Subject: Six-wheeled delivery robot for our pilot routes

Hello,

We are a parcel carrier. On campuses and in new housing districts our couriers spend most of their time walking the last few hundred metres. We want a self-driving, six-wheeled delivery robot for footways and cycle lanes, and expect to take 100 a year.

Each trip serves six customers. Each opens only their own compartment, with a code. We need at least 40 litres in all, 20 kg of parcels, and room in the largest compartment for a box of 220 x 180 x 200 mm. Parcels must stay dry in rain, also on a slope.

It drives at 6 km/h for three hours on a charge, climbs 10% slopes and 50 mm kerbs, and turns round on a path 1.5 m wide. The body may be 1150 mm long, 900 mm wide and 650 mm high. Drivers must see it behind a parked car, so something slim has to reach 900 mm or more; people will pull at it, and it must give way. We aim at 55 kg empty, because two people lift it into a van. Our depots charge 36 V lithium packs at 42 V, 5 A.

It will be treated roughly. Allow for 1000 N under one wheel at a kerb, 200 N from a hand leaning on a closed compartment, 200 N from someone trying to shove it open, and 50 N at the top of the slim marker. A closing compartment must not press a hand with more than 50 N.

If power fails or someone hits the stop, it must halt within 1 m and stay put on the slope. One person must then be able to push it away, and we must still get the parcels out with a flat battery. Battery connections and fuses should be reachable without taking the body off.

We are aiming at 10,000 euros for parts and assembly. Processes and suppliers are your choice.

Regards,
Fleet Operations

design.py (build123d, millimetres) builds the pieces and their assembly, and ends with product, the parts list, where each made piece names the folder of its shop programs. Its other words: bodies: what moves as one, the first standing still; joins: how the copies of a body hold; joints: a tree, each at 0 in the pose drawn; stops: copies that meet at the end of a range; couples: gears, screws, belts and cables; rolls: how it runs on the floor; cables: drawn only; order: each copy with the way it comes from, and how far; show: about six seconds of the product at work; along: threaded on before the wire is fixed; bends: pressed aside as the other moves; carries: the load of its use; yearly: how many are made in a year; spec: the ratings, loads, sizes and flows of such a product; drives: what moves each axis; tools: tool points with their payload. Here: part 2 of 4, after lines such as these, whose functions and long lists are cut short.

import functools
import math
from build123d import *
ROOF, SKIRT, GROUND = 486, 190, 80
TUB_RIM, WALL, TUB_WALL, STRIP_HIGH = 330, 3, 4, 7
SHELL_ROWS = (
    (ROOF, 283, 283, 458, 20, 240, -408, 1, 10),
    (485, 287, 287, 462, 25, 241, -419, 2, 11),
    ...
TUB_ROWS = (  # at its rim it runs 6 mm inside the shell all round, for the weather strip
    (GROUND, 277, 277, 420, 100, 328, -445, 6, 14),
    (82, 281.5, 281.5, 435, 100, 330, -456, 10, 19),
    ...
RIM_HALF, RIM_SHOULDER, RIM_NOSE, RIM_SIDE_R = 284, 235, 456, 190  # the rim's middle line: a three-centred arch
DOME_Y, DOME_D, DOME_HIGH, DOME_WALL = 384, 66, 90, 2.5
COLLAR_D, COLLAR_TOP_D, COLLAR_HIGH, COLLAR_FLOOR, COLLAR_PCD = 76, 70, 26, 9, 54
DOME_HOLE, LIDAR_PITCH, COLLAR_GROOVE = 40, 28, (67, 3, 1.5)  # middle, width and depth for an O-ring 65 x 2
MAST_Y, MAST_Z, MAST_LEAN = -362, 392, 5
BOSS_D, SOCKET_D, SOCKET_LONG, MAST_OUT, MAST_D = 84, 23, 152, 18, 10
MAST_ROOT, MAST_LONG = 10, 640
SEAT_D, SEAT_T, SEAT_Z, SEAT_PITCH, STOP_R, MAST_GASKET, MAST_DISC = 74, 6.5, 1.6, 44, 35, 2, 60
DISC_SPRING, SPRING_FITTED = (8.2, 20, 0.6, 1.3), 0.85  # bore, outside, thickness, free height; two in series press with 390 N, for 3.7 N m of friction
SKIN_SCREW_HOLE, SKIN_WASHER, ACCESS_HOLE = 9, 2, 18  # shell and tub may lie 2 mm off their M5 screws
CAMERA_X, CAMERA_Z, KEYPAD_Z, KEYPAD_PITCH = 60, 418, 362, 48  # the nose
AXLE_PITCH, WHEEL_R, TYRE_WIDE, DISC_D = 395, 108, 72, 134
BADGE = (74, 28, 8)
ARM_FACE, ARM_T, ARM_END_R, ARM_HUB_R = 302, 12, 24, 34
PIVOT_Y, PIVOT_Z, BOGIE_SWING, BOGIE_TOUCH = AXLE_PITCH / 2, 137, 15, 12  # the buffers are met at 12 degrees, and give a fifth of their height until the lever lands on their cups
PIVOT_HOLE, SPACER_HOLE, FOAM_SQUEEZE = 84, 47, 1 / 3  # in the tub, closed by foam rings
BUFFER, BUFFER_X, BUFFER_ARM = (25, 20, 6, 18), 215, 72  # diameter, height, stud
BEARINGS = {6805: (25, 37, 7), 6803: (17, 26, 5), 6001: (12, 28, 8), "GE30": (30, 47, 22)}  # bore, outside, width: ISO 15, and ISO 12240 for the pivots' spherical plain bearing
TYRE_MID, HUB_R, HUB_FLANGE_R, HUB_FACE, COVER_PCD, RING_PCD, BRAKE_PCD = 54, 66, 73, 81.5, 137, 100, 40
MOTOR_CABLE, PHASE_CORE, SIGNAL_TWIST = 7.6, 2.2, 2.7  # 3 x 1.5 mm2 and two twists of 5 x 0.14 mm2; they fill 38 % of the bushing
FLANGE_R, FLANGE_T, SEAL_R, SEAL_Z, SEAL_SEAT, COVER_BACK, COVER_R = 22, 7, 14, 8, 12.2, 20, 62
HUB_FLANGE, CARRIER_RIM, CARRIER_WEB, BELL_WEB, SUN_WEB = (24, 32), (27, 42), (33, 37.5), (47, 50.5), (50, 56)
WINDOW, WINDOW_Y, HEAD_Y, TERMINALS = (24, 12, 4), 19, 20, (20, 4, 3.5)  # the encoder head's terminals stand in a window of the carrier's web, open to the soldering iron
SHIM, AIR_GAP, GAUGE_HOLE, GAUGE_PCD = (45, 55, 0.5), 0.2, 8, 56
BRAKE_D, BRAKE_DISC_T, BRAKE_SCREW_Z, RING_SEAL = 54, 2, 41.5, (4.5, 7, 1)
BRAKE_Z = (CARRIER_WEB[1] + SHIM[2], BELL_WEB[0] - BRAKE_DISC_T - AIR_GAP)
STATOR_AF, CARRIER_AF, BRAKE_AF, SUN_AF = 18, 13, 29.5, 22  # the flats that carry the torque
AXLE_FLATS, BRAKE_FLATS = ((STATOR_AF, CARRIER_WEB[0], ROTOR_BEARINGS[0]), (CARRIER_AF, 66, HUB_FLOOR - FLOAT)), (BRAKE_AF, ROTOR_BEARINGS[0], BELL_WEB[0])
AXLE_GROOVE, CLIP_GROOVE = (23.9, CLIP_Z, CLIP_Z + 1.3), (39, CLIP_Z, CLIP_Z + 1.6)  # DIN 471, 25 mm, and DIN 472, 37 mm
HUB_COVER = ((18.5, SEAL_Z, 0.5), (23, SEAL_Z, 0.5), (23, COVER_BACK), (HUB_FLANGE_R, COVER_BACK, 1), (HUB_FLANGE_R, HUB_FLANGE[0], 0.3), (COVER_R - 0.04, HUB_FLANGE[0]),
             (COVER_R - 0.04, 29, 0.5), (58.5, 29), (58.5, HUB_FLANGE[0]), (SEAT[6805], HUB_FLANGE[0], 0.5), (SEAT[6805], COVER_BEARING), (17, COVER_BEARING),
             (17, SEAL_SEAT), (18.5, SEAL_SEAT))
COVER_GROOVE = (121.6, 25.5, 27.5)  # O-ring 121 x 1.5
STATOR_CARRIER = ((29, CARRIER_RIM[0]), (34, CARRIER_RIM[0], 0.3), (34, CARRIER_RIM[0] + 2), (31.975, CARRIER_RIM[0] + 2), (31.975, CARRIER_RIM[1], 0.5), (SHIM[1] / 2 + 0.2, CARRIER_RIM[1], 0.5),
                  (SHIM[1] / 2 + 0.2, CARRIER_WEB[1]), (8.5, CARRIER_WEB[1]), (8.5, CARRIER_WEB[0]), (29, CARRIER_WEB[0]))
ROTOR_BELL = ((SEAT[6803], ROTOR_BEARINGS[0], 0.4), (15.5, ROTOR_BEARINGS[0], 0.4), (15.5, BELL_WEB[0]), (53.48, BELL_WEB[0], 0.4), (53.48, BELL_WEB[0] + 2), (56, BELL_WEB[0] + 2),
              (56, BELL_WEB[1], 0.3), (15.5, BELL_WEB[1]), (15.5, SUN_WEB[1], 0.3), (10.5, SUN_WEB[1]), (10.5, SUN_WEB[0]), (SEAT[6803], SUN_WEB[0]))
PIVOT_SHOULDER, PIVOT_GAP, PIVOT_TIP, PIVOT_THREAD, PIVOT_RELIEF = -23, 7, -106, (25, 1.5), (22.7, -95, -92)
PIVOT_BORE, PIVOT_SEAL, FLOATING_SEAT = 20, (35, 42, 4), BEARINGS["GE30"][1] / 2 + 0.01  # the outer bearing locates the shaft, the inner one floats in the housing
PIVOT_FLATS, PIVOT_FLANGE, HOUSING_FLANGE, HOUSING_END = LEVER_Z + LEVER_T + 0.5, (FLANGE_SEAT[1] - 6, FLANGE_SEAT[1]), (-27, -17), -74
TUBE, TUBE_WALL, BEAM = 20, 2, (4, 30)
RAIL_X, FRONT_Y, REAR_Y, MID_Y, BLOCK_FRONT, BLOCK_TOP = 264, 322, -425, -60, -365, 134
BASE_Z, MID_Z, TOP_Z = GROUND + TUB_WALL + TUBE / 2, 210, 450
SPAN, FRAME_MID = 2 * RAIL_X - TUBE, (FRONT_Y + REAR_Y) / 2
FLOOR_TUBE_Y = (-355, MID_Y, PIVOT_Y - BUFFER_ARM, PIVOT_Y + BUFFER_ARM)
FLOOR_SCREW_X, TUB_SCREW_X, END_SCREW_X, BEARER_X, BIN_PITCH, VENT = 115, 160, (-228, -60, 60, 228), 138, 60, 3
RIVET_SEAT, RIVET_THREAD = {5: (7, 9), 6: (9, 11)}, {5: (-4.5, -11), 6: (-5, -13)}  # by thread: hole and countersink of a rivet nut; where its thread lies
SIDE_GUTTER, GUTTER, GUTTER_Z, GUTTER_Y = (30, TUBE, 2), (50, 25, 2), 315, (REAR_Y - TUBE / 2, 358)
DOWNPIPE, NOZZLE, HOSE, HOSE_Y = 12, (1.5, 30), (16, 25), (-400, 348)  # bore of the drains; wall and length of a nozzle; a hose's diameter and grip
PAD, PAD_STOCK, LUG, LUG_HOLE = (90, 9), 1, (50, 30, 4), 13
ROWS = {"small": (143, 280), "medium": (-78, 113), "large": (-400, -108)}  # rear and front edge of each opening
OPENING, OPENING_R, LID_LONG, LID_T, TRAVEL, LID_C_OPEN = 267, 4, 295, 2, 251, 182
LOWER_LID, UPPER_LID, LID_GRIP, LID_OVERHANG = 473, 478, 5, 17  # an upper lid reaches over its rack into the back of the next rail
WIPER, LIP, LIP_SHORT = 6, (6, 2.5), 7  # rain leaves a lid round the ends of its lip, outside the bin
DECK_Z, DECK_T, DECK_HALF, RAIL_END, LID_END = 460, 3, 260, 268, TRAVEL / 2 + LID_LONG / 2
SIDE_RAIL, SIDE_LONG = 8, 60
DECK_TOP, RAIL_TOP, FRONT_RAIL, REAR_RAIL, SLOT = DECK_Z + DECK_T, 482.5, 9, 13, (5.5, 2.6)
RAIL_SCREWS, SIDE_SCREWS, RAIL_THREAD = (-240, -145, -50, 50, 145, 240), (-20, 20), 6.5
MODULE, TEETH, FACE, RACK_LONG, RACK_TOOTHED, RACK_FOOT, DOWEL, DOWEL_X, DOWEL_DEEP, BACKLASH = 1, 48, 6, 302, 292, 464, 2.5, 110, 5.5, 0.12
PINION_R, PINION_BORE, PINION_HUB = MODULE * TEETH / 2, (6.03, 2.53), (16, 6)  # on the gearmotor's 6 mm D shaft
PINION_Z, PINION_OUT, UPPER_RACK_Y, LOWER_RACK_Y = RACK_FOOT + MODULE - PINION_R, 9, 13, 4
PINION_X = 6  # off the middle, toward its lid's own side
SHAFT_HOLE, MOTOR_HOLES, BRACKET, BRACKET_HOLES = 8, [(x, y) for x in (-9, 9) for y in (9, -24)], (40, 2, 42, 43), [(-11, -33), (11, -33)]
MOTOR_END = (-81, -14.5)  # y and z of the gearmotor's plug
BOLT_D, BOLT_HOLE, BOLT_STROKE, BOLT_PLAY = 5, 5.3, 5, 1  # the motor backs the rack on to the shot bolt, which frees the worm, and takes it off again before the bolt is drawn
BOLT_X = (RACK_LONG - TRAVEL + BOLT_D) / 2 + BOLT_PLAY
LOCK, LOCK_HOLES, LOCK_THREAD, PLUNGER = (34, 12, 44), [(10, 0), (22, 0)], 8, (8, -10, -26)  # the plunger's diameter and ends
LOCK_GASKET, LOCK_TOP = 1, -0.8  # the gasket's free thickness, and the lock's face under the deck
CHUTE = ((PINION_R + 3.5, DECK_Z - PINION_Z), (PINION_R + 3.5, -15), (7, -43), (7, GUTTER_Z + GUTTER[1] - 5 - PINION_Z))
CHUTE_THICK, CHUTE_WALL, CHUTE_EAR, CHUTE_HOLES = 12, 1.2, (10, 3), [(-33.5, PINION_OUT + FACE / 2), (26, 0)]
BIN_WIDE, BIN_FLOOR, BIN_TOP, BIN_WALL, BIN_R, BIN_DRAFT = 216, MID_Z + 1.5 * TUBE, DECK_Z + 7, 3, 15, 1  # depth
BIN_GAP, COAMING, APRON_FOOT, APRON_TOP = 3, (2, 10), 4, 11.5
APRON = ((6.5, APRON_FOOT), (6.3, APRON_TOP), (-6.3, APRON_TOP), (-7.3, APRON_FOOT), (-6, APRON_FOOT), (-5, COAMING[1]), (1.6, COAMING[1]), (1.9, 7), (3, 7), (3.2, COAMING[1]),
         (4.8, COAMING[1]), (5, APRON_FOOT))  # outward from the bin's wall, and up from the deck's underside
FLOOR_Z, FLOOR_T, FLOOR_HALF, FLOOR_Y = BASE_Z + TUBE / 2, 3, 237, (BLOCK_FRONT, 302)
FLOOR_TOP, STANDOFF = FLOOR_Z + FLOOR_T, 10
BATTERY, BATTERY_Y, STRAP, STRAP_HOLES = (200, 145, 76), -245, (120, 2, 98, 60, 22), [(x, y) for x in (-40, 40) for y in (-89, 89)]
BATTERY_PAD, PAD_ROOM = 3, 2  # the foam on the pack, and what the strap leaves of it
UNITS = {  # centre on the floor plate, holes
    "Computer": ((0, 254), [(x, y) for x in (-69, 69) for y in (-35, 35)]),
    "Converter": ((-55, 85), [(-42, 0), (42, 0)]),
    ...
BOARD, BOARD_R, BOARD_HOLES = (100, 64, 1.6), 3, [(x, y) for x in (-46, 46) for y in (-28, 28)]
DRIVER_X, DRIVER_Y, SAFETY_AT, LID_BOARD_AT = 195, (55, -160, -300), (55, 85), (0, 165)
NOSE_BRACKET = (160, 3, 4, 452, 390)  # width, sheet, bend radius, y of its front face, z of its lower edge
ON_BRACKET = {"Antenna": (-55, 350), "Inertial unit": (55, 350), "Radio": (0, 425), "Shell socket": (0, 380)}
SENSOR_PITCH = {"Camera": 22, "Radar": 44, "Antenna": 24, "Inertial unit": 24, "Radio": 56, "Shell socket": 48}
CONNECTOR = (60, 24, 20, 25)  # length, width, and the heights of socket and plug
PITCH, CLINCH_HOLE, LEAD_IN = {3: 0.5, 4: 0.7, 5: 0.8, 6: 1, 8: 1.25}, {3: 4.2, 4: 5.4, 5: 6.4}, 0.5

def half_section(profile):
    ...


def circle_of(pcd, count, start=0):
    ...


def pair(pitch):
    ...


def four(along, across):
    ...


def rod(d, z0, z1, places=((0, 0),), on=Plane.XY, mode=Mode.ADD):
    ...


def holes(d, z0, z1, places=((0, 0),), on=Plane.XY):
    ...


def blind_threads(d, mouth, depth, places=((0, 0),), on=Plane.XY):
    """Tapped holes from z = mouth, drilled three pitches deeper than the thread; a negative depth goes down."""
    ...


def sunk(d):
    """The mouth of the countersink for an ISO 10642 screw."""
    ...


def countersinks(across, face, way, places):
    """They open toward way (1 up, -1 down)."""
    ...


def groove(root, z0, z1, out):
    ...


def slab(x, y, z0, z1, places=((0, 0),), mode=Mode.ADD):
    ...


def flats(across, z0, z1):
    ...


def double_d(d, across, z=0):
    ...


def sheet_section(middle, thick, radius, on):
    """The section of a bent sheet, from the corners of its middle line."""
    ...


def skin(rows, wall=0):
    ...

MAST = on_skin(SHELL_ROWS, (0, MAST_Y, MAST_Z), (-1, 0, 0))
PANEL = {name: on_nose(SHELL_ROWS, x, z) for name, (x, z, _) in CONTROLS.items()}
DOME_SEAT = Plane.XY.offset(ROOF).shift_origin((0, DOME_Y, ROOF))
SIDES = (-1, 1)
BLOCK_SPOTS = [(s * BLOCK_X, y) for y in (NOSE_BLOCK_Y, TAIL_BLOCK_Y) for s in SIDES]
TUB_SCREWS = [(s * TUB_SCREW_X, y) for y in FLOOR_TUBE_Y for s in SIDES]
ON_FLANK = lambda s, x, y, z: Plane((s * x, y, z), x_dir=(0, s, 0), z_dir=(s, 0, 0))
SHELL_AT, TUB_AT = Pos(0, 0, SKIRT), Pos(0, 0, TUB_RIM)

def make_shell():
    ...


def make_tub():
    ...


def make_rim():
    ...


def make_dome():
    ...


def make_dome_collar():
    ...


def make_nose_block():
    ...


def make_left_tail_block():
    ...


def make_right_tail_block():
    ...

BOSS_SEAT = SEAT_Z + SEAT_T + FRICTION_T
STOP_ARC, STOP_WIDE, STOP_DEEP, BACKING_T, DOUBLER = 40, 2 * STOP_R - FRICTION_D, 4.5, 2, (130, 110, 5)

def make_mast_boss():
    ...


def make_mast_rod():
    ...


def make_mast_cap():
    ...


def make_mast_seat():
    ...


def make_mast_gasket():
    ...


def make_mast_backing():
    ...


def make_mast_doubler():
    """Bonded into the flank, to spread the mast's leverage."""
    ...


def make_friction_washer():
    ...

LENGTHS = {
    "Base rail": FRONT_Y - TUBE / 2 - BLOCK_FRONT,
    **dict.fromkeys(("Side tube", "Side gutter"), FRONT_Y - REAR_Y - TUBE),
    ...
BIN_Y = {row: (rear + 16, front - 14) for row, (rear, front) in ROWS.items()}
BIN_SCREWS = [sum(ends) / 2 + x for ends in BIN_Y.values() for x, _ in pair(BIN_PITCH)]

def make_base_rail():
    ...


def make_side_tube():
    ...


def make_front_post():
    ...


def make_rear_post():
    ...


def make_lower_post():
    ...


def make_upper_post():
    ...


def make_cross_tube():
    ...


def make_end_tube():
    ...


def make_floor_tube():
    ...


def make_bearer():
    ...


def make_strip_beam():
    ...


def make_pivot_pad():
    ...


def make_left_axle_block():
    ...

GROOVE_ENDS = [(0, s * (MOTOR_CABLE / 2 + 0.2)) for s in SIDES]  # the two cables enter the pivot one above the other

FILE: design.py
def make_hub_cover():
    with BuildPart() as p:
        revolve(half_section(HUB_COVER), Axis.Z)
        groove(*COVER_GROOVE, 126)
        groove(2 * SEAL_R, *CLIP_GROOVE[1:], CLIP_GROOVE[0])
        holes(4.5, COVER_BACK, HUB_FLANGE[0], circle_of(COVER_PCD, 6))
    return p.part


BRAKE_SCREWS, LEAD_NOTCH = circle_of(BRAKE_PCD, 3, 30), (6, 2.5)
STATOR_SEAT, SUN_SEAT = (20.06, STATOR_AF + 0.06), (24.06, SUN_AF + 0.06)  # with room for retaining compound


def carrier_window():
    with BuildSketch(Plane.XY.offset(CARRIER_WEB[0])) as s:
        with Locations((0, WINDOW_Y)):
            RectangleRounded(*WINDOW)
    return s.sketch


def make_stator_carrier():
    with BuildPart() as p:
        revolve(half_section(STATOR_CARRIER), Axis.Z)
        extrude(double_d(*STATOR_SEAT, CARRIER_WEB[0]), CARRIER_WEB[1] - CARRIER_WEB[0], mode=Mode.SUBTRACT)
        extrude(carrier_window(), CARRIER_WEB[1] - CARRIER_WEB[0], mode=Mode.SUBTRACT)
        holes(3, *CARRIER_WEB, BRAKE_SCREWS)
        slab(LEAD_NOTCH[0], 12, CARRIER_RIM[0], CARRIER_RIM[0] + LEAD_NOTCH[1], [(0, 31)], Mode.SUBTRACT)  # the way of the phase leads
    return p.part


def make_rotor_bell():
    with BuildPart() as p:
        revolve(half_section(ROTOR_BELL), Axis.Z)
        flats(*BRAKE_FLATS)
        extrude(double_d(*SUN_SEAT, SUN_WEB[0]), SUN_WEB[1] - SUN_WEB[0], mode=Mode.SUBTRACT)
        holes(GAUGE_HOLE, *BELL_WEB, circle_of(GAUGE_PCD, 3))
    return p.part


TYRE_BORE, CORE_R, CORE_HALF = HUB_R + 0.05, 95, 22
BEAD_R, BEAD_HIGH, LIP_R = DISC_D / 2 + 0.5, 1.5, DISC_D / 2 - 0.3  # the disc's bead snaps under the tyre's lip


def make_tyre_core():
    with BuildPart() as p:
        rod(2 * CORE_R, -CORE_HALF, CORE_HALF)
        fillet(p.edges().filter_by(GeomType.CIRCLE), 16)
        holes(2 * TYRE_BORE, -CORE_HALF, CORE_HALF)
    return p.part


def make_tyre():
    side, mouth, step = TYRE_WIDE / 2, BEAD_R + 0.05, HUB_FACE - TYRE_MID
    with BuildPart() as p:
        with BuildSketch(Plane.XZ):
            with BuildLine():
                for s, r in ((1, mouth), (-1, HUB_FLANGE_R + 0.1)):
                    Bezier((WHEEL_R, 0), (WHEEL_R, s * 25), (99, s * side), (81, s * side))
                    TangentArc((81, s * side), (r, s * (side - (81 - r) / 8)), tangent=(-1, 0))
                    Line((r, s * (side - (81 - r) / 8)), (LIP_R, step + BEAD_HIGH + 2) if s > 0 else (r, -CORE_HALF))
                Polyline((LIP_R, step + BEAD_HIGH + 2), (LIP_R, step + BEAD_HIGH), (mouth, step + BEAD_HIGH), (mouth, step), (TYRE_BORE, step), (TYRE_BORE, CORE_HALF), (CORE_R - 16, CORE_HALF))
                RadiusArc((CORE_R - 16, CORE_HALF), (CORE_R, CORE_HALF - 16), 16)
                Line((CORE_R, CORE_HALF - 16), (CORE_R, 16 - CORE_HALF))
                RadiusArc((CORE_R, 16 - CORE_HALF), (CORE_R - 16, -CORE_HALF), 16)
                Line((CORE_R - 16, -CORE_HALF), (HUB_FLANGE_R + 0.1, -CORE_HALF))
            make_face()
        revolve(axis=Axis.Z)
    return p.part


DISC_HIGH, DISC_WALL = TYRE_MID + TYRE_WIDE / 2 - HUB_FACE, 2


def disc_body(wall=0):
    """The disc with its raised badge, or the room under it."""
    with BuildPart() as p:
        with BuildSketch():
            Circle(DISC_D / 2 - wall)
        extrude(amount=DISC_HIGH - wall, taper=2)
        fillet(p.edges().group_by(Axis.Z)[-1], 3 - wall)
        with BuildSketch(Plane.XY.offset(DISC_HIGH - wall)):
            RectangleRounded(BADGE[0] + 2 - 2 * wall, BADGE[1] + 2 - 2 * wall, 11 - wall)
        extrude(amount=BADGE[2], taper=7)
        fillet(p.faces().filter_by(Plane.XY).sort_by(Axis.Z)[1].inner_wires().edges(), 1 + wall)
        fillet(p.edges().group_by(Axis.Z)[-1], 3 - wall)
        if not wall:
            Cone(BEAD_R, BEAD_R - 0.05, BEAD_HIGH, align=(Align.CENTER, Align.CENTER, Align.MIN))
            fillet(p.faces().filter_by(Plane.XY).sort_by(Axis.Z)[1].inner_wires().edges(), 0.3)
    return p.part


def make_wheel_disc():
    with BuildPart() as p:
        add(disc_body())
        add(disc_body(DISC_WALL), mode=Mode.SUBTRACT)
    return p.part


# ================================================================ deck, lids and bins
LID_ROWS = [row for row in ROWS for _ in SIDES]  # A to F: left, right, from the front
LID_SIDES = SIDES * 3
RACK_Y = [ROWS[row][0] + LOWER_RACK_Y if s < 0 else ROWS[row][1] + UPPER_RACK_Y for row, s in zip(LID_ROWS, LID_SIDES)]
# The gearmotors' faces: z along the shaft, y up
MOTORS = [Plane((s * PINION_X, y - s * (FACE / 2 + PINION_OUT), PINION_Z), x_dir=(-s, 0, 0), z_dir=(0, s, 0)) for y, s in zip(RACK_Y, LID_SIDES)]
BRACKET_SCREWS, CHUTE_STUDS = ([tuple(m.from_local_coords((x, 0, z)))[:2] for m in MOTORS for x, z in places] for places in (BRACKET_HOLES, CHUTE_HOLES))
BOLTS = [(-s * BOLT_X, y) for y, s in zip(RACK_Y, LID_SIDES)]
LOCK_SCREWS = [(x - s * u, y) for (x, y), s in zip(BOLTS, LID_SIDES) for u, _ in LOCK_HOLES]
REAR_RAIL_Y = [*[rear for rear, _ in ROWS.values()], ROWS["small"][1] + LID_OVERHANG + REAR_RAIL]  # the last only holds lid B down
SIDE_RAILS = [Pos(s * (LID_END + SIDE_RAIL / 2), sum(ends) / 2, DECK_TOP) * Rot(0, 0, 90) for s in SIDES for ends in ROWS.values()]  # they end the lids' travel
LONG_RAIL_HOLES = [(x, y) for y in (*[front + FRONT_RAIL / 2 for _, front in ROWS.values()], *[rear - REAR_RAIL / 2 for rear in REAR_RAIL_Y]) for x in RAIL_SCREWS]
RAIL_HOLES = LONG_RAIL_HOLES + [tuple((rail * Pos(x, 0)).position)[:2] for rail in SIDE_RAILS for x in SIDE_SCREWS]
DECK_HOLES = [(x, y) for y in (FRONT_Y, REAR_Y) for x in END_SCREW_X]


def bin_opening(row, gap=BIN_GAP):
    with BuildSketch() as s:
        RectangleRounded(BIN_WIDE + 2 * gap, BIN_Y[row][1] - BIN_Y[row][0] + 2 * gap, BIN_R + gap)
    return s.sketch


def deck_outline():
    with BuildSketch() as s:
        with Locations((0, FRAME_MID)):
            RectangleRounded(2 * DECK_HALF, FRONT_Y - REAR_Y + TUBE, 20)
        with Locations(*[(0, sum(ends) / 2) for ends in ROWS.values()]):  # ears for the side rails, over the gutters
            RectangleRounded(2 * (LID_END + SIDE_RAIL), SIDE_LONG, 2)
        for row, ends in BIN_Y.items():
            opening = bin_opening(row, BIN_GAP + COAMING[0])
            with Locations(*[(side * BEARER_X, sum(ends) / 2) for side in SIDES]):
                add(opening, mode=Mode.SUBTRACT)
        with Locations(*[(s * PINION_X, y) for y, s in zip(RACK_Y, LID_SIDES)]):
            RectangleRounded(38, FACE + 2, 1.5, mode=Mode.SUBTRACT)
        with Locations(*DECK_HOLES):
            Circle(2.75, mode=Mode.SUBTRACT)
    return s.sketch


def make_deck_plate():
    with BuildPart() as p:
        extrude(deck_outline(), DECK_T)
        holes(3.4, 0, DECK_T, RAIL_HOLES)
        countersinks(sunk(3), 0, -1, RAIL_HOLES)
        holes(CLINCH_HOLE[3], 0, DECK_T, BRACKET_SCREWS)
        holes(3, 0, DECK_T, CHUTE_STUDS)
        holes(BOLT_HOLE, 0, DECK_T, BOLTS)
        holes(3.4, 0, DECK_T, LOCK_SCREWS)
        countersinks(sunk(3), DECK_T, 1, LOCK_SCREWS)
    return p.part


def coaming(row):
    with BuildPart() as p:
        extrude(bin_opening(row, BIN_GAP + COAMING[0]), COAMING[1])
        extrude(bin_opening(row), COAMING[1], mode=Mode.SUBTRACT)
    return p.part


def make_small_coaming():
    return coaming("small")


def make_medium_coaming():
    return coaming("medium")


def make_large_coaming():
    return coaming("large")


def apron(row):
    with BuildPart() as p:
        with BuildSketch(Plane((BIN_WIDE / 2, 0, 0), x_dir=(1, 0, 0), z_dir=(0, -1, 0))):
            Polygon(*APRON, align=None)
        sweep(path=bin_opening(row, 0).wire())
    return p.part


def make_small_apron():
    return apron("small")


def make_medium_apron():
    return apron("medium")


def make_large_apron():
    return apron("large")


def chute_outline(wall=0):
    """The chute's outside, or the room in it, which is open at both ends."""
    (x0, y0), (x1, y1) = CHUTE[1:3]
    rise = wall * math.tan(math.atan2(x0 - x1, y0 - y1) / 2)
    side = [(x - wall, y + up) for (x, y), up in zip(CHUTE, (0, rise, rise, 0))]
    with BuildSketch(Plane.XY.offset(PINION_OUT + FACE / 2)) as s:
        Polygon(*side[::-1], *[(-x, y) for x, y in side], align=None)
    return s.sketch


def make_drip_chute():
    """In the gearmotor's frame. It slides up over the pinion, whose hub passes a notch in its back."""
    (half, top), (ear, thick), back = CHUTE[0], CHUTE_EAR, PINION_OUT + (FACE - CHUTE_THICK) / 2
    with BuildPart() as p:
        extrude(chute_outline(), CHUTE_THICK / 2, both=True)
        with BuildSketch(Plane.XZ.offset(-top)):
            with Locations(*CHUTE_HOLES):
                Circle(ear / 2)
            with Locations(CHUTE_HOLES[0]):
                Rectangle(ear, ear, align=(Align.MIN, Align.CENTER))
            with Locations((half, CHUTE_HOLES[1][1])):
                Rectangle(half - CHUTE_HOLES[1][0] + ear / 2, ear, align=(Align.MAX, Align.MIN))
        extrude(amount=thick)
        extrude(chute_outline(CHUTE_WALL), CHUTE_THICK / 2 - CHUTE_WALL, both=True, mode=Mode.SUBTRACT)
        with BuildSketch(Plane.XY.offset(back)):
            SlotCenterPoint((0, top), (0, 0), PINION_HUB[0] + 3)
        extrude(amount=CHUTE_WALL, mode=Mode.SUBTRACT)
        holes(3.4, -top, thick - top, CHUTE_HOLES, Plane.XZ)
    return p.part


def lock_outline(z):
    """Its origin lies on the bolt's axis."""
    with BuildSketch(Plane.XY.offset(z)) as s:
        with Locations(((LOCK[0] - LOCK[1]) / 2, 0)):
            RectangleRounded(*LOCK[:2], 2)
    return s.sketch


def make_lock_gasket():
    with BuildPart() as p:
        extrude(lock_outline(0), LOCK_GASKET)
        holes(BOLT_HOLE + 0.5, 0, LOCK_GASKET)
        holes(3.4, 0, LOCK_GASKET, LOCK_HOLES)
    return p.part


def rail_section(wide, top):
    """y from the opening's edge, z from the deck: a slot for the lower lid, and a ledge for the upper one. The tall rail has a head that holds an upper lid down on each side."""
    low, ledge, high, (deep, gap) = LOWER_LID - DECK_TOP, UPPER_LID - DECK_TOP, top - DECK_TOP, SLOT
    half = [(0, high), (0, ledge + gap), (deep, ledge + gap), (deep, ledge)] if top > UPPER_LID else []
    head = [(wide - y, z) for y, z in half[::-1]] + half
    return [(0, 0), (wide, 0), (wide, ledge), *head, (0, ledge), (0, low + gap), (deep, low + gap), (deep, low), (0, low)]


def lid_rail(wide, top):
    with BuildPart() as p:
        with BuildSketch(Plane.YZ):
            Polygon(*rail_section(wide, top), align=None)
        extrude(amount=RAIL_END, both=True)
        blind_threads(3, 0, RAIL_THREAD, [(x, wide / 2) for x in RAIL_SCREWS])
    return p.part


def make_front_rail():
    return lid_rail(FRONT_RAIL, UPPER_LID)


def make_rear_rail():
    return lid_rail(REAR_RAIL, RAIL_TOP)


def make_side_rail():
    with BuildPart() as p:
        slab(SIDE_LONG, SIDE_RAIL, 0, RAIL_TOP - DECK_TOP)
        blind_threads(3, 0, RAIL_THREAD, [(x, 0) for x in SIDE_SCREWS])
    return p.part


def lid(row, side):
    """Its origin lies over its rack."""
    rear, front = ROWS[row]
    rack = rear + LOWER_RACK_Y if side < 0 else front + UPPER_RACK_Y
    y0, y1 = rear - LID_GRIP - rack, front + LID_GRIP + LID_OVERHANG * (side > 0) - rack
    with BuildPart() as p:
        with BuildSketch():
            with Locations((0, (y0 + y1) / 2)):
                RectangleRounded(LID_LONG, y1 - y0, 2)
        extrude(amount=LID_T)
        holes(DOWEL + 0.2, 0, LID_T, pair(2 * DOWEL_X))
    return p.part


def make_lid_a():
    return lid("small", -1)


def make_lid_b():
    return lid("small", 1)


def make_lid_c():
    return lid("medium", -1)


def make_lid_d():
    return lid("medium", 1)


def make_lid_e():
    return lid("large", -1)


def make_lid_f():
    return lid("large", 1)


def rack(high):
    """Module 1, 20 degrees; it hangs under z = 0, with a gap at x = 0."""
    step, flank = math.pi * MODULE, math.tan(math.radians(20)) * MODULE
    wide, narrow, count = step / 4 + 1.1 * flank, step / 4 - 1.25 * flank, 2 * int(RACK_TOOTHED / 2 / step) + 1
    with BuildPart() as p:
        with BuildSketch(Plane.XZ):
            Rectangle(RACK_LONG, high, align=(Align.CENTER, Align.MAX))
            with Locations((0, MODULE - high)), GridLocations(step, 0, count, 1):
                Polygon((-wide, -1.1 * MODULE), (wide, -1.1 * MODULE), (narrow, 1.25 * MODULE), (-narrow, 1.25 * MODULE), align=None, mode=Mode.SUBTRACT)
        extrude(amount=FACE / 2, both=True)
        holes(DOWEL - 0.02, -DOWEL_DEEP, 0, pair(2 * DOWEL_X))
    return p.part


def make_lower_rack():
    return rack(LOWER_LID - RACK_FOOT)


def make_upper_rack():
    return rack(UPPER_LID - RACK_FOOT)


def d_bore(d, flat):
    with BuildSketch() as s:
        Circle(d / 2)
        with Locations((flat, 0)):
            Rectangle(d, d, align=(Align.MIN, Align.CENTER), mode=Mode.SUBTRACT)
    return s.sketch


def make_pinion():
    pressure, tip, root = math.radians(20), PINION_R + MODULE, PINION_R - 1.25 * MODULE
    involute = lambda a: math.tan(a) - a
    half = lambda r: (math.pi * MODULE / 2 - BACKLASH) / (2 * PINION_R) + involute(pressure) - involute(math.acos(PINION_R * math.cos(pressure) / r))
    with BuildPart() as p:
        with BuildSketch():
            with BuildLine():
                for k in range(TEETH):
                    at = lambda r, s, k=k: (r * math.cos(a := 2 * math.pi * k / TEETH + s * half(r)), r * math.sin(a))
                    ThreePointArc(at(root, -1), at(PINION_R, -1), at(tip, -1))
                    RadiusArc(at(tip, -1), at(tip, 1), -tip)
                    ThreePointArc(at(tip, 1), at(PINION_R, 1), at(root, 1))
                    RadiusArc(at(root, 1), at(root, -1, k + 1), -root)
            make_face()
        extrude(amount=FACE)
        rod(PINION_HUB[0], -PINION_HUB[1], 0)
        extrude(d_bore(*PINION_BORE), FACE, both=True, mode=Mode.SUBTRACT)
        holes(4, 0, PINION_HUB[0], [(0, -PINION_HUB[1] / 2)], Plane.YZ)
    return p.part


def make_motor_bracket():
    wide, thick, reach, drop = BRACKET
    top = DECK_Z - PINION_Z
    with BuildPart() as p:
        extrude(sheet_section(((-drop, thick / 2), (top - thick / 2, thick / 2), (top - thick / 2, -reach)), thick, thick, Plane.YZ), wide / 2, both=True)
        with BuildSketch():  # it ends in a point, from which spray drips into the gutter
            with Locations(*[(s * wide / 2, -drop) for s in SIDES]):
                RegularPolygon(wide / 2, 4)
        extrude(amount=thick, mode=Mode.SUBTRACT)
        holes(SHAFT_HOLE, 0, thick)
        holes(3.4, 0, thick, MOTOR_HOLES)
        holes(3.4, -top, thick - top, BRACKET_HOLES, Plane.XZ)
    return p.part


NOZZLE_X = [y - sum(GUTTER_Y) / 2 for y in HOSE_Y]
SIDE_CAP = (SIDE_GUTTER[0] - TUBE, *SIDE_GUTTER[1:])


def channel(name, section, outlets=()):
    wide, high, wall = section
    with BuildPart() as p:
        slab(LENGTHS[name], wide, 0, high)
        slab(LENGTHS[name], wide - 2 * wall, wall, high, mode=Mode.SUBTRACT)
        for x in outlets:
            holes(DOWNPIPE + 0.2, 0, wall, [(x, 0)])
    return p.part


def make_gutter():
    """It catches the rain that comes through the pinions' slots."""
    return channel("Gutter", GUTTER, NOZZLE_X)


def make_side_gutter():
    """It carries the deck, and catches the rain that runs off deck and lids."""
    return channel("Side gutter", SIDE_GUTTER)


def make_gutter_cap():
    with BuildPart() as p:
        slab(GUTTER[0], GUTTER[1], 0, GUTTER[2])
    return p.part


def make_side_cap():
    with BuildPart() as p:
        slab(SIDE_CAP[0], SIDE_CAP[1], 0, SIDE_CAP[2])
    return p.part


def make_nozzle():
    with BuildPart() as p:
        rod(DOWNPIPE, -NOZZLE[1], 0)
        holes(DOWNPIPE - 2 * NOZZLE[0], -NOZZLE[1], 0)
    return p.part


def bin_body(row, wall=0, more=0):
    high = BIN_TOP - BIN_FLOOR
    less = wall - more * math.tan(math.radians(BIN_DRAFT))
    with BuildPart() as p:
        with BuildSketch(Plane.XY.offset(high + more)):
            RectangleRounded(BIN_WIDE - 2 * less, BIN_Y[row][1] - BIN_Y[row][0] - 2 * less, BIN_R - less)
        extrude(amount=wall - high - more, taper=BIN_DRAFT)
        fillet(p.edges().group_by(Axis.Z)[0], 10 - wall)
    return p.part


def parcel_bin(row):
    with BuildPart() as p:
        add(bin_body(row))
        add(bin_body(row, BIN_WALL), mode=Mode.SUBTRACT)
        holes(5.5, 0, BIN_WALL, [(0, y) for y, _ in pair(BIN_PITCH)])
    return p.part


def make_small_bin():
    return parcel_bin("small")


def make_medium_bin():
    return parcel_bin("medium")


def make_large_bin():
    return parcel_bin("large")


# ================================================================ carriers of the electrics
DRIVERS = [Pos(s * DRIVER_X, y, FLOOR_Z + STANDOFF) * Rot(0, 0, 90) for s in SIDES for y in DRIVER_Y]
SAFETY, LID_BOARD = (Pos(*at, FLOOR_Z + STANDOFF) for at in (SAFETY_AT, LID_BOARD_AT))
STANDOFFS = [tuple((board * Pos(x, y)).position)[:2] for board in (*DRIVERS, SAFETY, LID_BOARD) for x, y in BOARD_HOLES]
UNIT_SCREWS = [(x + u, y + v) for (x, y), places in UNITS.values() for u, v in places]
STRAP_SCREWS = [(x, BATTERY_Y + y) for x, y in STRAP_HOLES]
CLINCHED = {3: STANDOFFS, 4: UNIT_SCREWS, 5: STRAP_SCREWS}
FLOOR_SCREWS = [(s * FLOOR_SCREW_X, y) for y in FLOOR_TUBE_Y if y != MID_Y for s in SIDES]
BUFFERS = [(s * BUFFER_X, PIVOT_Y + e * BUFFER_ARM) for s in SIDES for e in SIDES]


def floor_outline():
    with BuildSketch() as s:
        with Locations((0, sum(FLOOR_Y) / 2)):
            RectangleRounded(2 * FLOOR_HALF, FLOOR_Y[1] - FLOOR_Y[0], 10)
        with Locations(*FLOOR_SCREWS):
            Circle(2.75, mode=Mode.SUBTRACT)
        with Locations(*BUFFERS):
            Circle(3.3, mode=Mode.SUBTRACT)
    return s.sketch


def make_floor_plate():
    with BuildPart() as p:
        extrude(floor_outline(), FLOOR_T)
        for thread, places in CLINCHED.items():
            holes(CLINCH_HOLE[thread], 0, FLOOR_T, places)
    return p.part

STRAP_INSIDE, STRAP_HIGH = [size / 2 + 0.5 for size in BATTERY[:2]], BATTERY[2] + PAD_ROOM


def make_battery_strap():
    wide, thick, foot, ear_wide, ear_drop = STRAP
    x, y, z = STRAP_INSIDE[0] + thick / 2, STRAP_INSIDE[1] + thick / 2, STRAP_HIGH + thick / 2
    with BuildPart() as p:
        extrude(sheet_section(((-foot, thick / 2), (-y, thick / 2), (-y, z), (y, z), (y, thick / 2), (foot, thick / 2)), thick, thick, Plane.YZ), wide / 2, both=True)
        extrude(sheet_section(((-x, z - ear_drop), (-x, z), (x, z), (x, z - ear_drop)), thick, thick, Plane.XZ), ear_wide / 2, both=True)
        holes(5.5, 0, thick, STRAP_HOLES)
    return p.part


BRACKET_FACE = Plane((0, NOSE_BRACKET[3], CAMERA_Z), x_dir=(-1, 0, 0), z_dir=(0, 1, 0))
NOSE_AT = Pos(0, FRONT_Y, DECK_TOP)
FACING = (("Camera", CAMERA_X), ("Camera", -CAMERA_X), ("Radar", 0))
# Holes of the nose bracket, diameter and places: in its top (x, y from the screws) and in its face (x, z from the cameras)
NOSE_TOP_HOLES = [(5.5, [(x, 0) for x in END_SCREW_X[1:3]]), (9, [(x, y - FRONT_Y) for x, y in list(ON_BRACKET.values())[:2]]),
                  (3.4, [(x + u, y - FRONT_Y) for name, (x, y) in ON_BRACKET.items() for u, _ in pair(SENSOR_PITCH[name])])]
NOSE_FACE_HOLES = [(9, [(x, 0) for _, x in FACING]), (3.4, [(x + u, 0) for name, x in FACING for u, _ in pair(SENSOR_PITCH[name])])]


def make_nose_bracket():
    wide, thick, radius, face, low = NOSE_BRACKET
    y = face - FRONT_Y - thick / 2
    with BuildPart() as p:
        extrude(sheet_section(((-TUBE / 2, thick / 2), (y, thick / 2), (y, low - DECK_TOP)), thick, radius, Plane.YZ), wide / 2, both=True)
        for d, places in NOSE_TOP_HOLES:
            holes(d, 0, thick, places)
        for d, places in NOSE_FACE_HOLES:
            holes(d, 0, -thick, places, Plane(NOSE_AT.inverse() * BRACKET_FACE.location))
    return p.part


def bare_board():
    with BuildPart() as p:
        with BuildSketch():
            RectangleRounded(BOARD[0], BOARD[1], BOARD_R)
        extrude(amount=BOARD[2])
        holes(3.2, 0, BOARD[2], BOARD_HOLES)
    return p.part


def make_wheel_driver():
    return bare_board()


def make_lid_board():
    return bare_board()


def make_safety_board():
    return bare_board()


# ================================================================ bought: standard parts
def turned(*profile):
    with BuildPart() as p:
        revolve(half_section(profile), Axis.Z)
    return p.part


def ring(bore, outside, z0, z1):
    return turned((bore / 2, z0), (outside / 2, z0), (outside / 2, z1), (bore / 2, z1))


def cap_screw(d, long):
    head = {3: 5.5, 4: 7, 5: 8.5, 6: 10}[d]
    return turned((0, -long), (d / 2, -long, d / 10), (d / 2, 0), (head / 2, 0), (head / 2, d, d / 12), (0.4 * d, d), (0.4 * d, 0.45 * d), (0, 0.45 * d))


def button_screw(d, long):
    head = {3: 5.7, 4: 7.6, 5: 9.5, 6: 10.5}[d]
    return turned((0, -long), (d / 2, -long, d / 10), (d / 2, 0), (head / 2, 0), (head / 2, 0.1 * d), (0.4 * head, 0.3 * d), (0.2 * head, 0.55 * d), (0, 0.55 * d))


def sunk_screw(d, long):
    return turned((0, -long), (d / 2, -long, d / 10), (d / 2, -0.62 * d), (1.12 * d, 0), (0, 0))


def nut(d, across, high):
    with BuildPart() as p:
        with BuildSketch():
            RegularPolygon(across / 2, 6, major_radius=False)
            Circle(d / 2, mode=Mode.SUBTRACT)
        extrude(amount=high)
    return p.part


def make_pivot_nut():
    """GUK self-locking shaft nut; it hangs under z = 0."""
    with BuildPart() as p:
        revolve(half_section(((PIVOT_THREAD[0] / 2, 0), (19, 0, 1), (19, -7), (16.5, -7), (16.5, -10.5, 1), (PIVOT_THREAD[0] / 2, -10.5))), Axis.Z)
        with PolarLocations(19, 4):
            Box(4, 5, 24, mode=Mode.SUBTRACT)
    return p.part


def rivet_nut(d):
    """With a countersunk head, as set in a tube's wall."""
    (hole, head), (start, end), mouth = (across / 2 for across in RIVET_SEAT[d]), RIVET_THREAD[d], d / 2 + 0.25
    return turned((mouth, 0), (head, 0), (hole, hole - head), (hole, -TUBE_WALL), (head, -TUBE_WALL), (head, -TUBE_WALL - 1.2), (hole, -TUBE_WALL - 1.2), (hole, end), (d / 2, end), (d / 2, start), (mouth, start))


def make_buffer():
    across, high, thread, long = BUFFER
    return turned((0, -long), (thread / 2, -long, 0.5), (thread / 2, 0), (across / 2, 0), (across / 2, high, 1), (0, high))


def disc_spring():
    """At its free height; its bore's edge lies on z = 0."""
    bore, outside, thick, high = DISC_SPRING
    return turned((bore / 2, 0), (outside / 2, high - thick), (outside / 2, high), (bore / 2, thick))


def foam_ring(on, hole):
    """At its free size, in the plane of the tub's wall."""
    return ring(on, on + (hole - on) / (1 - FOAM_SQUEEZE), HOUSING_FLANGE[0] + 2, HOUSING_FLANGE[1])


def make_pivot_bung():
    """At its free size."""
    with BuildPart() as p:
        rod(PIVOT_BORE + 1.6, 1, 13)
        holes(MOTOR_CABLE, 1, 13, GROOVE_ENDS)
    return p.part


def make_shell_plug():
    with BuildPart() as p:
        slab(CONNECTOR[0] - 6, CONNECTOR[1] - 2, CONNECTOR[2], CONNECTOR[2] + CONNECTOR[3])
        fillet(p.edges().filter_by(Axis.Z), 3)
    return p.part


def clinch_nut(d):
    body, high = {3: (6.3, 1.5), 4: (7.9, 2), 5: (8.7, 2)}[d]
    return turned((d / 2, -0.9), (CLINCH_HOLE[d] / 2, -0.9), (CLINCH_HOLE[d] / 2, 0), (body / 2, 0), (body / 2, high), (d / 2, high))


def strip(long, wide, high):
    with BuildPart() as p:
        slab(long, wide, 0, high)
    return p.part


def wiper(row):
    """Pile strip on the lower lid, as the upper lid bends it."""
    return strip(WIPER, ROWS[row][1] - ROWS[row][0] - 2, UPPER_LID - LOWER_LID - LID_T)


def lip(row):
    return strip(LIP[0], ROWS[row][1] - ROWS[row][0] - 2 * LIP_SHORT, LIP[1])


def make_weather_strip():
    """Round the tub's rim, as the shell squeezes it."""
    with BuildPart() as p:
        add(TUB_AT.inverse() * skin(SHELL_ROWS, WALL))
        slab(700, 1100, -STRIP_HIGH, 0, mode=Mode.INTERSECT)
        add(TUB_AT.inverse() * skin(TUB_ROWS), mode=Mode.SUBTRACT)
    return p.part


def bearing_ring(number, outer, inset=0):
    bore, outside, wide = BEARINGS[number]
    between = bore + 0.32 * (outside - bore)
    free, seat = (between / 2 + 0.25, outside / 2) if outer else (between / 2, bore / 2)
    return turned((free, inset), (seat, inset, 0.3), (seat, wide - inset, 0.3), (free, wide - inset))


def o_ring(bore, cord):
    with BuildPart() as p:
        Torus((bore + cord) / 2, cord / 2)
    return p.part


def circlip(bore, outside, thick):
    with BuildPart() as p:
        rod(outside, 0, thick)
        holes(bore, 0, thick)
        slab(4, outside, 0, thick, [(0, -outside / 2)], Mode.SUBTRACT)
    return p.part


# ================================================================ bought: the inside of the hub
def make_stator():
    with BuildPart() as p:
        rod(72, 29, 41)
        with PolarLocations(42, 18):
            with Locations((0, 0, 35)):
                Box(14, 6, 12)
            with Locations((-0.5, 0, 35)):
                Box(9, 11, 20)
            with Locations((7, 0, 35)):
                Box(2, 13, 12)
        rod(100, 20, 50, mode=Mode.INTERSECT)
        revolve(half_section(((0, 29), (32.4, 29), (32, 29.4), (32, 41), (0, 41))), Axis.Z, mode=Mode.SUBTRACT)
    return p.part


def make_rotor():
    with BuildPart() as p:
        revolve(half_section(((53.5, 27.5), (56, 27.5), (56, 49), (53.5, 49, 0.4))), Axis.Z)
        with BuildSketch(Plane.XY.offset(28.5)):
            Circle(54)
            Circle(50.5, mode=Mode.SUBTRACT)
            with PolarLocations(52, 20):
                Rectangle(8, 2.5, mode=Mode.SUBTRACT)
        extrude(amount=13)
    return p.part


def make_brake():
    with BuildPart() as p:
        rod(BRAKE_D, *BRAKE_Z)
        holes(32, *BRAKE_Z)
        holes(3.4, *BRAKE_Z, BRAKE_SCREWS)
        holes(6, BRAKE_SCREW_Z, BRAKE_Z[1], BRAKE_SCREWS)
    return p.part


def make_brake_disc():
    with BuildPart() as p:
        rod(BRAKE_D, BELL_WEB[0] - BRAKE_DISC_T, BELL_WEB[0])
        extrude(double_d(31.4, BRAKE_AF + 0.1, BELL_WEB[0]), -BRAKE_DISC_T, mode=Mode.SUBTRACT)
    return p.part


def make_sun_gear():
    with BuildPart() as p:
        revolve(half_section(((8.75, 51.5), (12, 51.5, 0.4), (12, 64.5), (8.75, 64.5))), Axis.Z)
        flats(SUN_AF, 51.5, 56)
    return p.part


def make_encoder_head():
    wide, deep, high = TERMINALS
    with BuildPart() as p:
        slab(34, 10, CARRIER_RIM[0], CARRIER_WEB[0], [(0, HEAD_Y + 5)])
        rod(57, CARRIER_RIM[0], CARRIER_WEB[0], mode=Mode.INTERSECT)
        slab(wide, deep, CARRIER_WEB[0], CARRIER_WEB[0] + high, [(0, HEAD_Y + deep / 2)])
    return p.part


def make_planet_carrier():
    with BuildPart() as p:
        rod(78, 73, 77.5)
        rod(24, 66, 73)
        rod(12, 64.5, 73, circle_of(69, 3, 90))
        rod(44.4, 58.5, 64.5, circle_of(69, 3, 90))
        extrude(double_d(15.02, CARRIER_AF + 0.04, 66), 12, mode=Mode.SUBTRACT)
    return p.part


def make_ring_gear():
    with BuildPart() as p:
        revolve(half_section(((12.5, 56.5), (59, 56.5), (59, 78, 0.5), (41, 78), (41, 66), (57.5, 66), (57.5, 58), (12.5, 58))), Axis.Z)
        holes(4, 78, 69, circle_of(RING_PCD, 6))
    return p.part


# ================================================================ bought: motors, sensors and switchgear
def make_lid_motor():
    with BuildPart() as p:
        slab(32, 46, -26, 0, [(0, -8)])
        fillet(p.edges().filter_by(Axis.Z), 2)
        rod(28, 31, 69, [(0, MOTOR_END[1])], Plane.XZ)
        rod(22, 69, -MOTOR_END[0], [(0, MOTOR_END[1])], Plane.XZ)
        holes(6.1, -12, 0)
        holes(3, -6, 0, MOTOR_HOLES)
    return p.part


def make_lid_motor_shaft():
    with BuildPart() as p:
        rod(6, -12, PINION_OUT + FACE)
        slab(2, 6, PINION_OUT - PINION_HUB[1], 20, [(3.5, 0)], Mode.SUBTRACT)
    return p.part


def make_lid_lock():
    across, top, bottom = PLUNGER
    with BuildPart() as p:
        extrude(lock_outline(LOCK_TOP), -LOCK[2])
        holes(BOLT_D + 0.1, top, LOCK_TOP)
        holes(across + 0.1, bottom - BOLT_STROKE, top)
        holes(3, LOCK_TOP - LOCK_THREAD, LOCK_TOP, LOCK_HOLES)
    return p.part


def make_lock_bolt():
    """Shot; drawn, it lies 0.5 mm under the rack's teeth."""
    (across, top, bottom), tip = PLUNGER, RACK_FOOT - DECK_Z - 0.5 + BOLT_STROKE
    return turned((0, bottom), (across / 2, bottom), (across / 2, top), (BOLT_D / 2, top), (BOLT_D / 2, tip, 0.5), (0, tip))


POLES, CHARGE_PORT, POLE = [(-80, 43), (80, 43)], (-80, 60), 10


def make_battery():
    with BuildPart() as p:
        slab(BATTERY[0], BATTERY[1], 0, BATTERY[2])
        fillet(p.edges(), 5)
        rod(14, -BATTERY[1] / 2, -BATTERY[1] / 2 - POLE, POLES, Plane.XZ)
        rod(12, -BATTERY[1] / 2, -BATTERY[1] / 2 - POLE, [CHARGE_PORT], Plane.XZ)
    return p.part


STUD = 6
HOUSINGS = {  # flange, body, terminal studs
    "Computer": ((150, 90), (126, 90, 31), []),
    "Converter": ((94, 60), (72, 60, 26), [(-26, -20), (-10, -20), (-26, 20), (-26, 0)]),  # input, minus, output, enable
    "Fuse box": ((80, 130), (80, 106, 30), [*[(s * 30, y) for s in SIDES for y in (30, 0, -30)], (0, 44), (0, -44)]),
    "Contactor": ((44, 76), (44, 52, 42), [(0, -14), (0, 14)]),
    "Main fuse": ((30, 90), (30, 66, 24), [(0, -22), (0, 22)]),
    "Reserve": ((70, 100), (70, 72, 38), [(26, y) for y in (24, 8, -8, -24)]),  # input, switched output, enable, permanent output
    "Brake chopper": ((70, 100), (70, 72, 30), [(-26, 10), (-26, -10)]),
    "Charge guard": ((70, 30), (46, 30, 20), [(-14, 0), (14, 0)]),
}


def floor_unit(name):
    flange, (wide, deep, high), studs = HOUSINGS[name]
    with BuildPart() as p:
        slab(*flange, 0, 3)
        slab(wide, deep, 3, high)
        if studs:
            rod(7, high, high + STUD, studs)
        else:
            slab(2, deep, high, high + 12, [(x, 0) for x in range(4 - wide // 2, wide // 2, 8)])  # cooling fins
        holes(4.5, 0, 3, UNITS[name][1])
    return p.part


def sensor(name, x, y, high, lens=0):
    """It stands on z = 0, on two tapped holes."""
    with BuildPart() as p:
        slab(x, y, 0, high)
        fillet(p.edges().filter_by(Axis.Z), 3)
        if lens:
            rod(16, high, high + lens)
        holes(3, 0, 7, pair(SENSOR_PITCH[name]))
    return p.part


def make_lidar():
    with BuildPart() as p:
        revolve(half_section(((0, 0), (24, 0), (24, 34), (21, 36), (19, 62), (21, 62), (21, 70, 2), (0, 70))), Axis.Z)
        holes(3, 0, 7, pair(LIDAR_PITCH))
    return p.part


def make_keypad():
    with BuildPart() as p:
        slab(60, 64, 0, 7)
        fillet(p.edges().filter_by(Axis.Z), 4)
        slab(13, 10, 7, 8.5, [(16 * i, 13 * j - 19.5) for i in (-1, 0, 1) for j in range(4)])
        holes(3, 0, 5.5, four(KEYPAD_PITCH, KEYPAD_PITCH))
    return p.part


def make_stop_button():
    return turned((0, -38), (9, -38), (9, -18), (11, -18), (11, 0), (15, 0), (15, 6, 1), (9, 6), (9, 10), (20, 11), (20, 17, 2), (10, 20), (0, 20))


def make_release_button():
    return turned((0, -32), (8, -32), (8, -18), (9.5, -18), (9.5, 0), (11, 0), (11, 2, 1), (7, 2), (7, 4, 0.5), (0, 4))


def make_key_switch():
    with BuildPart() as p:
        revolve(half_section(((0, -32), (8, -32), (8, -18), (9.5, -18), (9.5, 0), (12, 0), (12, 4, 1.5), (0, 4))), Axis.Z)
        slab(1.5, 8, 1, 4, mode=Mode.SUBTRACT)
    return p.part


def make_charge_socket():
    return turned((0, -22), (6.5, -22), (6.5, -14), (8, -14), (8, 0), (11, 0), (11, 2), (9.5, 2), (9.5, 9, 1), (0, 9))


def push_in(d, deep, proud):
    return turned((0, -deep), (d / 2, -deep, 1), (d / 2, 0), (d / 2 + 2.5, 0), (d / 2 + 2.5, proud, proud / 2), (0, proud))


# ================================================================ where the copies stand
def spots(base, places, z=0, down=False):
    """Places on each of some frames; down turns a screw's shank toward +z."""
    return [frame * Pos(x, y, z) * Rot(180 * down, 0, 0) for frame in (base if isinstance(base, list) else [base]) for x, y in places]


def along(frames, *heights):
    return [frame * Pos(0, 0, z) for frame in frames for z in heights]


WORLD, ALONG_Y, UPRIGHT = Location(), Rot(0, 0, 90), Rot(0, -90, 0)
WHEEL_NAMES = [f"{side} {place}" for side in ("left", "right") for place in ("front", "middle", "rear")]
WHEEL_SIDES, WHEEL_Y = [s for s in SIDES for _ in range(3)], (AXLE_PITCH, 0, -AXLE_PITCH) * 2
HUBS = [ON_FLANK(s, ARM_FACE, y, WHEEL_R).location for s, y in zip(WHEEL_SIDES, WHEEL_Y)]
AXLES = [hub * Rot(0, 0, math.copysign(90, s * (y - PIVOT_Y))) for hub, s, y in zip(HUBS, WHEEL_SIDES, WHEEL_Y)]  # the cable's exit faces the pivot
BOGIE_HUBS, REAR_HUBS = [HUBS[i] for i in (0, 1, 3, 4)], [HUBS[2], HUBS[5]]
PIVOTS = [ON_FLANK(s, ARM_FACE, PIVOT_Y, PIVOT_Z).location for s in SIDES]
LID_X = [s * TRAVEL / 2 + LID_C_OPEN * (k == 2) for k, s in enumerate(LID_SIDES)]
LIDS = [Pos(x, y, LOWER_LID if s < 0 else UPPER_LID) for x, y, s in zip(LID_X, RACK_Y, LID_SIDES)]
GEARMOTORS = [m.location for m in MOTORS]
SHAFTS = [m * Rot(0, 0, 90 + s * math.degrees((x - s * PINION_X) / PINION_R)) for m, s, x in zip(GEARMOTORS, LID_SIDES, LID_X)]
LOCKS = [Pos(x, y, DECK_Z) * Rot(0, 0, 90 + 90 * s) for (x, y), s in zip(BOLTS, LID_SIDES)]
BOLT_DRAWN = [BOLT_STROKE * (x != s * TRAVEL / 2) for x, s in zip(LID_X, LID_SIDES)]
ON_LID = [Pos(x, sum(ROWS[row]) / 2, (LOWER_LID if s < 0 else UPPER_LID) + LID_T) for x, row, s in zip(LID_X, LID_ROWS, LID_SIDES)]
WIPERS = {row: at * Pos(TRAVEL - LID_LONG / 2 + WIPER / 2, 0) for row, at in zip(ROWS, ON_LID[0::2])}
LIPS = [at * Pos(s * (LID_LONG - LIP[0] - 1) / 2, 0) for at, s in zip(ON_LID, LID_SIDES)]
NOZZLES = [Pos(0, y, GUTTER_Z + GUTTER[2]) for y in HOSE_Y]
HOSE_TOP = HOSE[1] - NOZZLE[1]
BINS = {row: [Pos(s * BEARER_X, sum(ends) / 2, BIN_FLOOR) for s in SIDES] for row, ends in BIN_Y.items()}
BIN_SPOTS = [(s * BEARER_X, y) for s in SIDES for y in BIN_SCREWS]
RIVETED = [  # the tubes' name and places along y or x; the nuts' places, height, and whether they are set from below
    ("Floor tube", FLOOR_TUBE_Y, FLOOR_SCREWS, FLOOR_Z, False), ("Floor tube", FLOOR_TUBE_Y, TUB_SCREWS, FLOOR_Z - TUBE, True),
    ("Bearer", (-BEARER_X, BEARER_X), BIN_SPOTS, BIN_FLOOR, False), ("End tube", (FRONT_Y, REAR_Y), DECK_HOLES, DECK_Z, False)]
FLANK = MAST.location
MAST_AT = FLANK * Rot(0, 0, -MAST_LEAN)
ROD_AT = MAST_AT * Pos(0, MAST_ROOT, MAST_OUT) * Rot(-90, 0, 0)
COLLAR_AT = Pos(0, DOME_Y, ROOF)
BACKING = -WALL - DOUBLER[2] - BACKING_T
MAST_WASHER = BACKING - 2 * SPRING_FITTED - 2
BRACKET_TOP = DECK_TOP + NOSE_BRACKET[1]
SENSORS = [*[(name, BRACKET_FACE.location * Pos(x, 0, 0)) for name, x in FACING], *[(name, Pos(*ON_BRACKET[name], BRACKET_TOP)) for name in ("Antenna", "Inertial unit")],
           *[(name, Pos(*ON_BRACKET[name], DECK_TOP) * Rot(180, 0, 0)) for name in ("Radio", "Shell socket")]]
UNIT_AT = {name: Pos(*at, FLOOR_TOP) for name, (at, _) in UNITS.items()}
PANEL_AT = {name: plane.location for name, plane in PANEL.items()}
BEHIND = Pos(0, 0, -WALL) * Rot(180, 0, 0)

if __name__ == "__main__":
    def copies(piece, places):
        return [place * piece for place in places]

    assembly = Compound(children=[
        SHELL_AT * make_shell(),  # Shell-1
        TUB_AT * make_tub(),  # Tub-1
        TUB_AT * make_weather_strip(),  # Weather strip-1
        Pos(0, RIM_SHOULDER, ROOF) * make_rim(),  # Rim-1
        COLLAR_AT * Pos(0, 0, COLLAR_GROOVE[2] / 2) * o_ring(65, 2),  # Collar O-ring-1
        COLLAR_AT * make_dome_collar(),  # Dome collar-1
        COLLAR_AT * Pos(0, 0, COLLAR_FLOOR) * make_dome(),  # Dome-1
        COLLAR_AT * Pos(0, 0, COLLAR_FLOOR) * make_lidar(),  # Lidar-1
        *copies(cap_screw(3, 14), spots(COLLAR_AT, pair(LIDAR_PITCH), down=True)),  # Lidar screw
        *copies(button_screw(4, 12), spots(DOME_SEAT.location, circle_of(COLLAR_PCD, 3, 90), -WALL, True)),  # Collar screw
        *copies(make_nose_block(), spots(WORLD, BLOCK_SPOTS[:2], TOP_Z - TUBE / 2)),  # Nose block
        Pos(*BLOCK_SPOTS[2], TOP_Z - TUBE / 2) * make_left_tail_block(),  # Left tail block-1
        Pos(*BLOCK_SPOTS[3], TOP_Z - TUBE / 2) * make_right_tail_block(),  # Right tail block-1
        *copies(ring(5, 6, -8, 0), spots(WORLD, BLOCK_SPOTS, TOP_Z - TUBE / 2, True)),  # Block insert
        *copies(ring(5.3, 15, 0, SKIN_WASHER), spots(WORLD, BLOCK_SPOTS, TOP_Z - TUBE / 2 - LUG[2], True)),  # Shell washer
        *copies(cap_screw(5, 14), spots(WORLD, BLOCK_SPOTS, TOP_Z - TUBE / 2 - LUG[2] - SKIN_WASHER, True)),  # Shell screw
        *copies(turned((0, 0), (ACCESS_HOLE / 2 + 0.2, 0, 0.5), (ACCESS_HOLE / 2 + 0.2, 16, 1), (0, 16)), spots(WORLD, BLOCK_SPOTS, GROUND)),  # Access bung
        *copies(ring(5.3, 15, 0, SKIN_WASHER), spots(WORLD, TUB_SCREWS, GROUND, True)),  # Tub washer
        *copies(button_screw(5, 16), spots(WORLD, TUB_SCREWS, GROUND - SKIN_WASHER, True)),  # Tub screw

        FLANK * Pos(0, 0, SEAT_Z - MAST_GASKET) * make_mast_gasket(),  # Mast gasket-1
        FLANK * make_mast_doubler(),  # Mast doubler-1
        FLANK * Pos(0, 0, SEAT_Z) * make_mast_seat(),  # Mast seat-1
        FLANK * Pos(0, 0, BACKING) * make_mast_backing(),  # Mast backing-1
        *copies(cap_screw(5, 18), spots(FLANK, pair(SEAT_PITCH), BACKING, True)),  # Seat screw
        FLANK * Pos(0, 0, SEAT_Z + SEAT_T) * make_friction_washer(),  # Friction washer-1
        MAST_AT * make_mast_boss(),  # Mast boss-1
        MAST_AT * Pos(0, 0, BOSS_SEAT) * Rot(180, 0, 0) * ring(8, 9, -12, 0),  # Boss insert-1
        MAST_AT * Pos(0, 0, BOSS_SEAT + 12) * turned((0, -45), (4, -45, 0.6), (4, 0), (0, 0)),  # Mast stud-1
        *copies(disc_spring(), [FLANK * Pos(0, 0, BACKING - SPRING_FITTED) * Rot(turn, 0, 0) for turn in (0, 180)]),  # Disc spring
        FLANK * Pos(0, 0, MAST_WASHER) * ring(8.4, 24, 0, 2),  # Mast washer-1
        FLANK * Pos(0, 0, MAST_WASHER) * Rot(180, 0, 0) * nut(8, 13, 9.2),  # Mast nut-1
        ROD_AT * make_mast_rod(),  # Mast rod-1
        ROD_AT * Pos(0, 0, MAST_LONG) * make_mast_cap(),  # Mast cap-1

        *copies(make_base_rail(), [Pos(s * RAIL_X, BLOCK_FRONT + LENGTHS["Base rail"] / 2, BASE_Z) * ALONG_Y * Rot(180, 0, 0) for s in SIDES]),  # Base rail
        *copies(make_side_tube(), [Pos(s * RAIL_X, FRAME_MID, MID_Z) * ALONG_Y * Rot(-90 * s, 0, 0) for s in SIDES]),  # Side tube
        *copies(make_side_gutter(), [Pos(s * (SPAN + SIDE_GUTTER[0]) / 2, FRAME_MID, DECK_Z - SIDE_GUTTER[1]) * ALONG_Y for s in SIDES]),  # Side gutter
        *copies(make_side_cap(), [Pos(s * (RAIL_X + SIDE_GUTTER[0] / 2), FRAME_MID + e * LENGTHS["Side gutter"] / 2, TOP_Z) * Rot(-90 * e, 0, 0) for s in SIDES for e in SIDES]),  # Side cap
        *copies(make_front_post(), [Pos(s * RAIL_X, FRONT_Y, (BASE_Z + TOP_Z) / 2) * UPRIGHT * Rot(90, 0, 0) for s in SIDES]),  # Front post
        *copies(make_rear_post(), [Pos(s * RAIL_X, REAR_Y, BLOCK_TOP + LENGTHS["Rear post"] / 2) * UPRIGHT * Rot(-90, 0, 0) for s in SIDES]),  # Rear post
        *copies(make_lower_post(), [Pos(s * RAIL_X, MID_Y, (BASE_Z + MID_Z) / 2) * UPRIGHT for s in SIDES]),  # Lower post
        *copies(make_upper_post(), [Pos(s * RAIL_X, MID_Y, (MID_Z + TOP_Z) / 2) * UPRIGHT for s in SIDES]),  # Upper post
        *copies(make_floor_tube(), [Pos(0, y, BASE_Z) for y in FLOOR_TUBE_Y]),  # Floor tube
        *copies(make_cross_tube(), [Pos(0, y, MID_Z) for y in (FRONT_Y, MID_Y, REAR_Y)]),  # Cross tube
        *copies(make_end_tube(), [Pos(0, y, TOP_Z) for y in (FRONT_Y, REAR_Y)]),  # End tube
        *copies(make_strip_beam(), [Pos(0, (a + b) / 2, DECK_Z - BEAM[1] / 2) for a, b in (RACK_Y[0:4:3], RACK_Y[2:6:3])]),  # Strip beam
        *copies(make_bearer(), [Pos(s * BEARER_X, FRAME_MID, MID_Z + TUBE) * ALONG_Y for s in SIDES]),  # Bearer
        *copies(make_pivot_pad(), along(PIVOTS, HOUSING_FLANGE[0] - PAD[1])),  # Pivot pad
        ON_FLANK(-1, SPAN / 2, -AXLE_PITCH, WHEEL_R).location * make_left_axle_block(),  # Left axle block-1
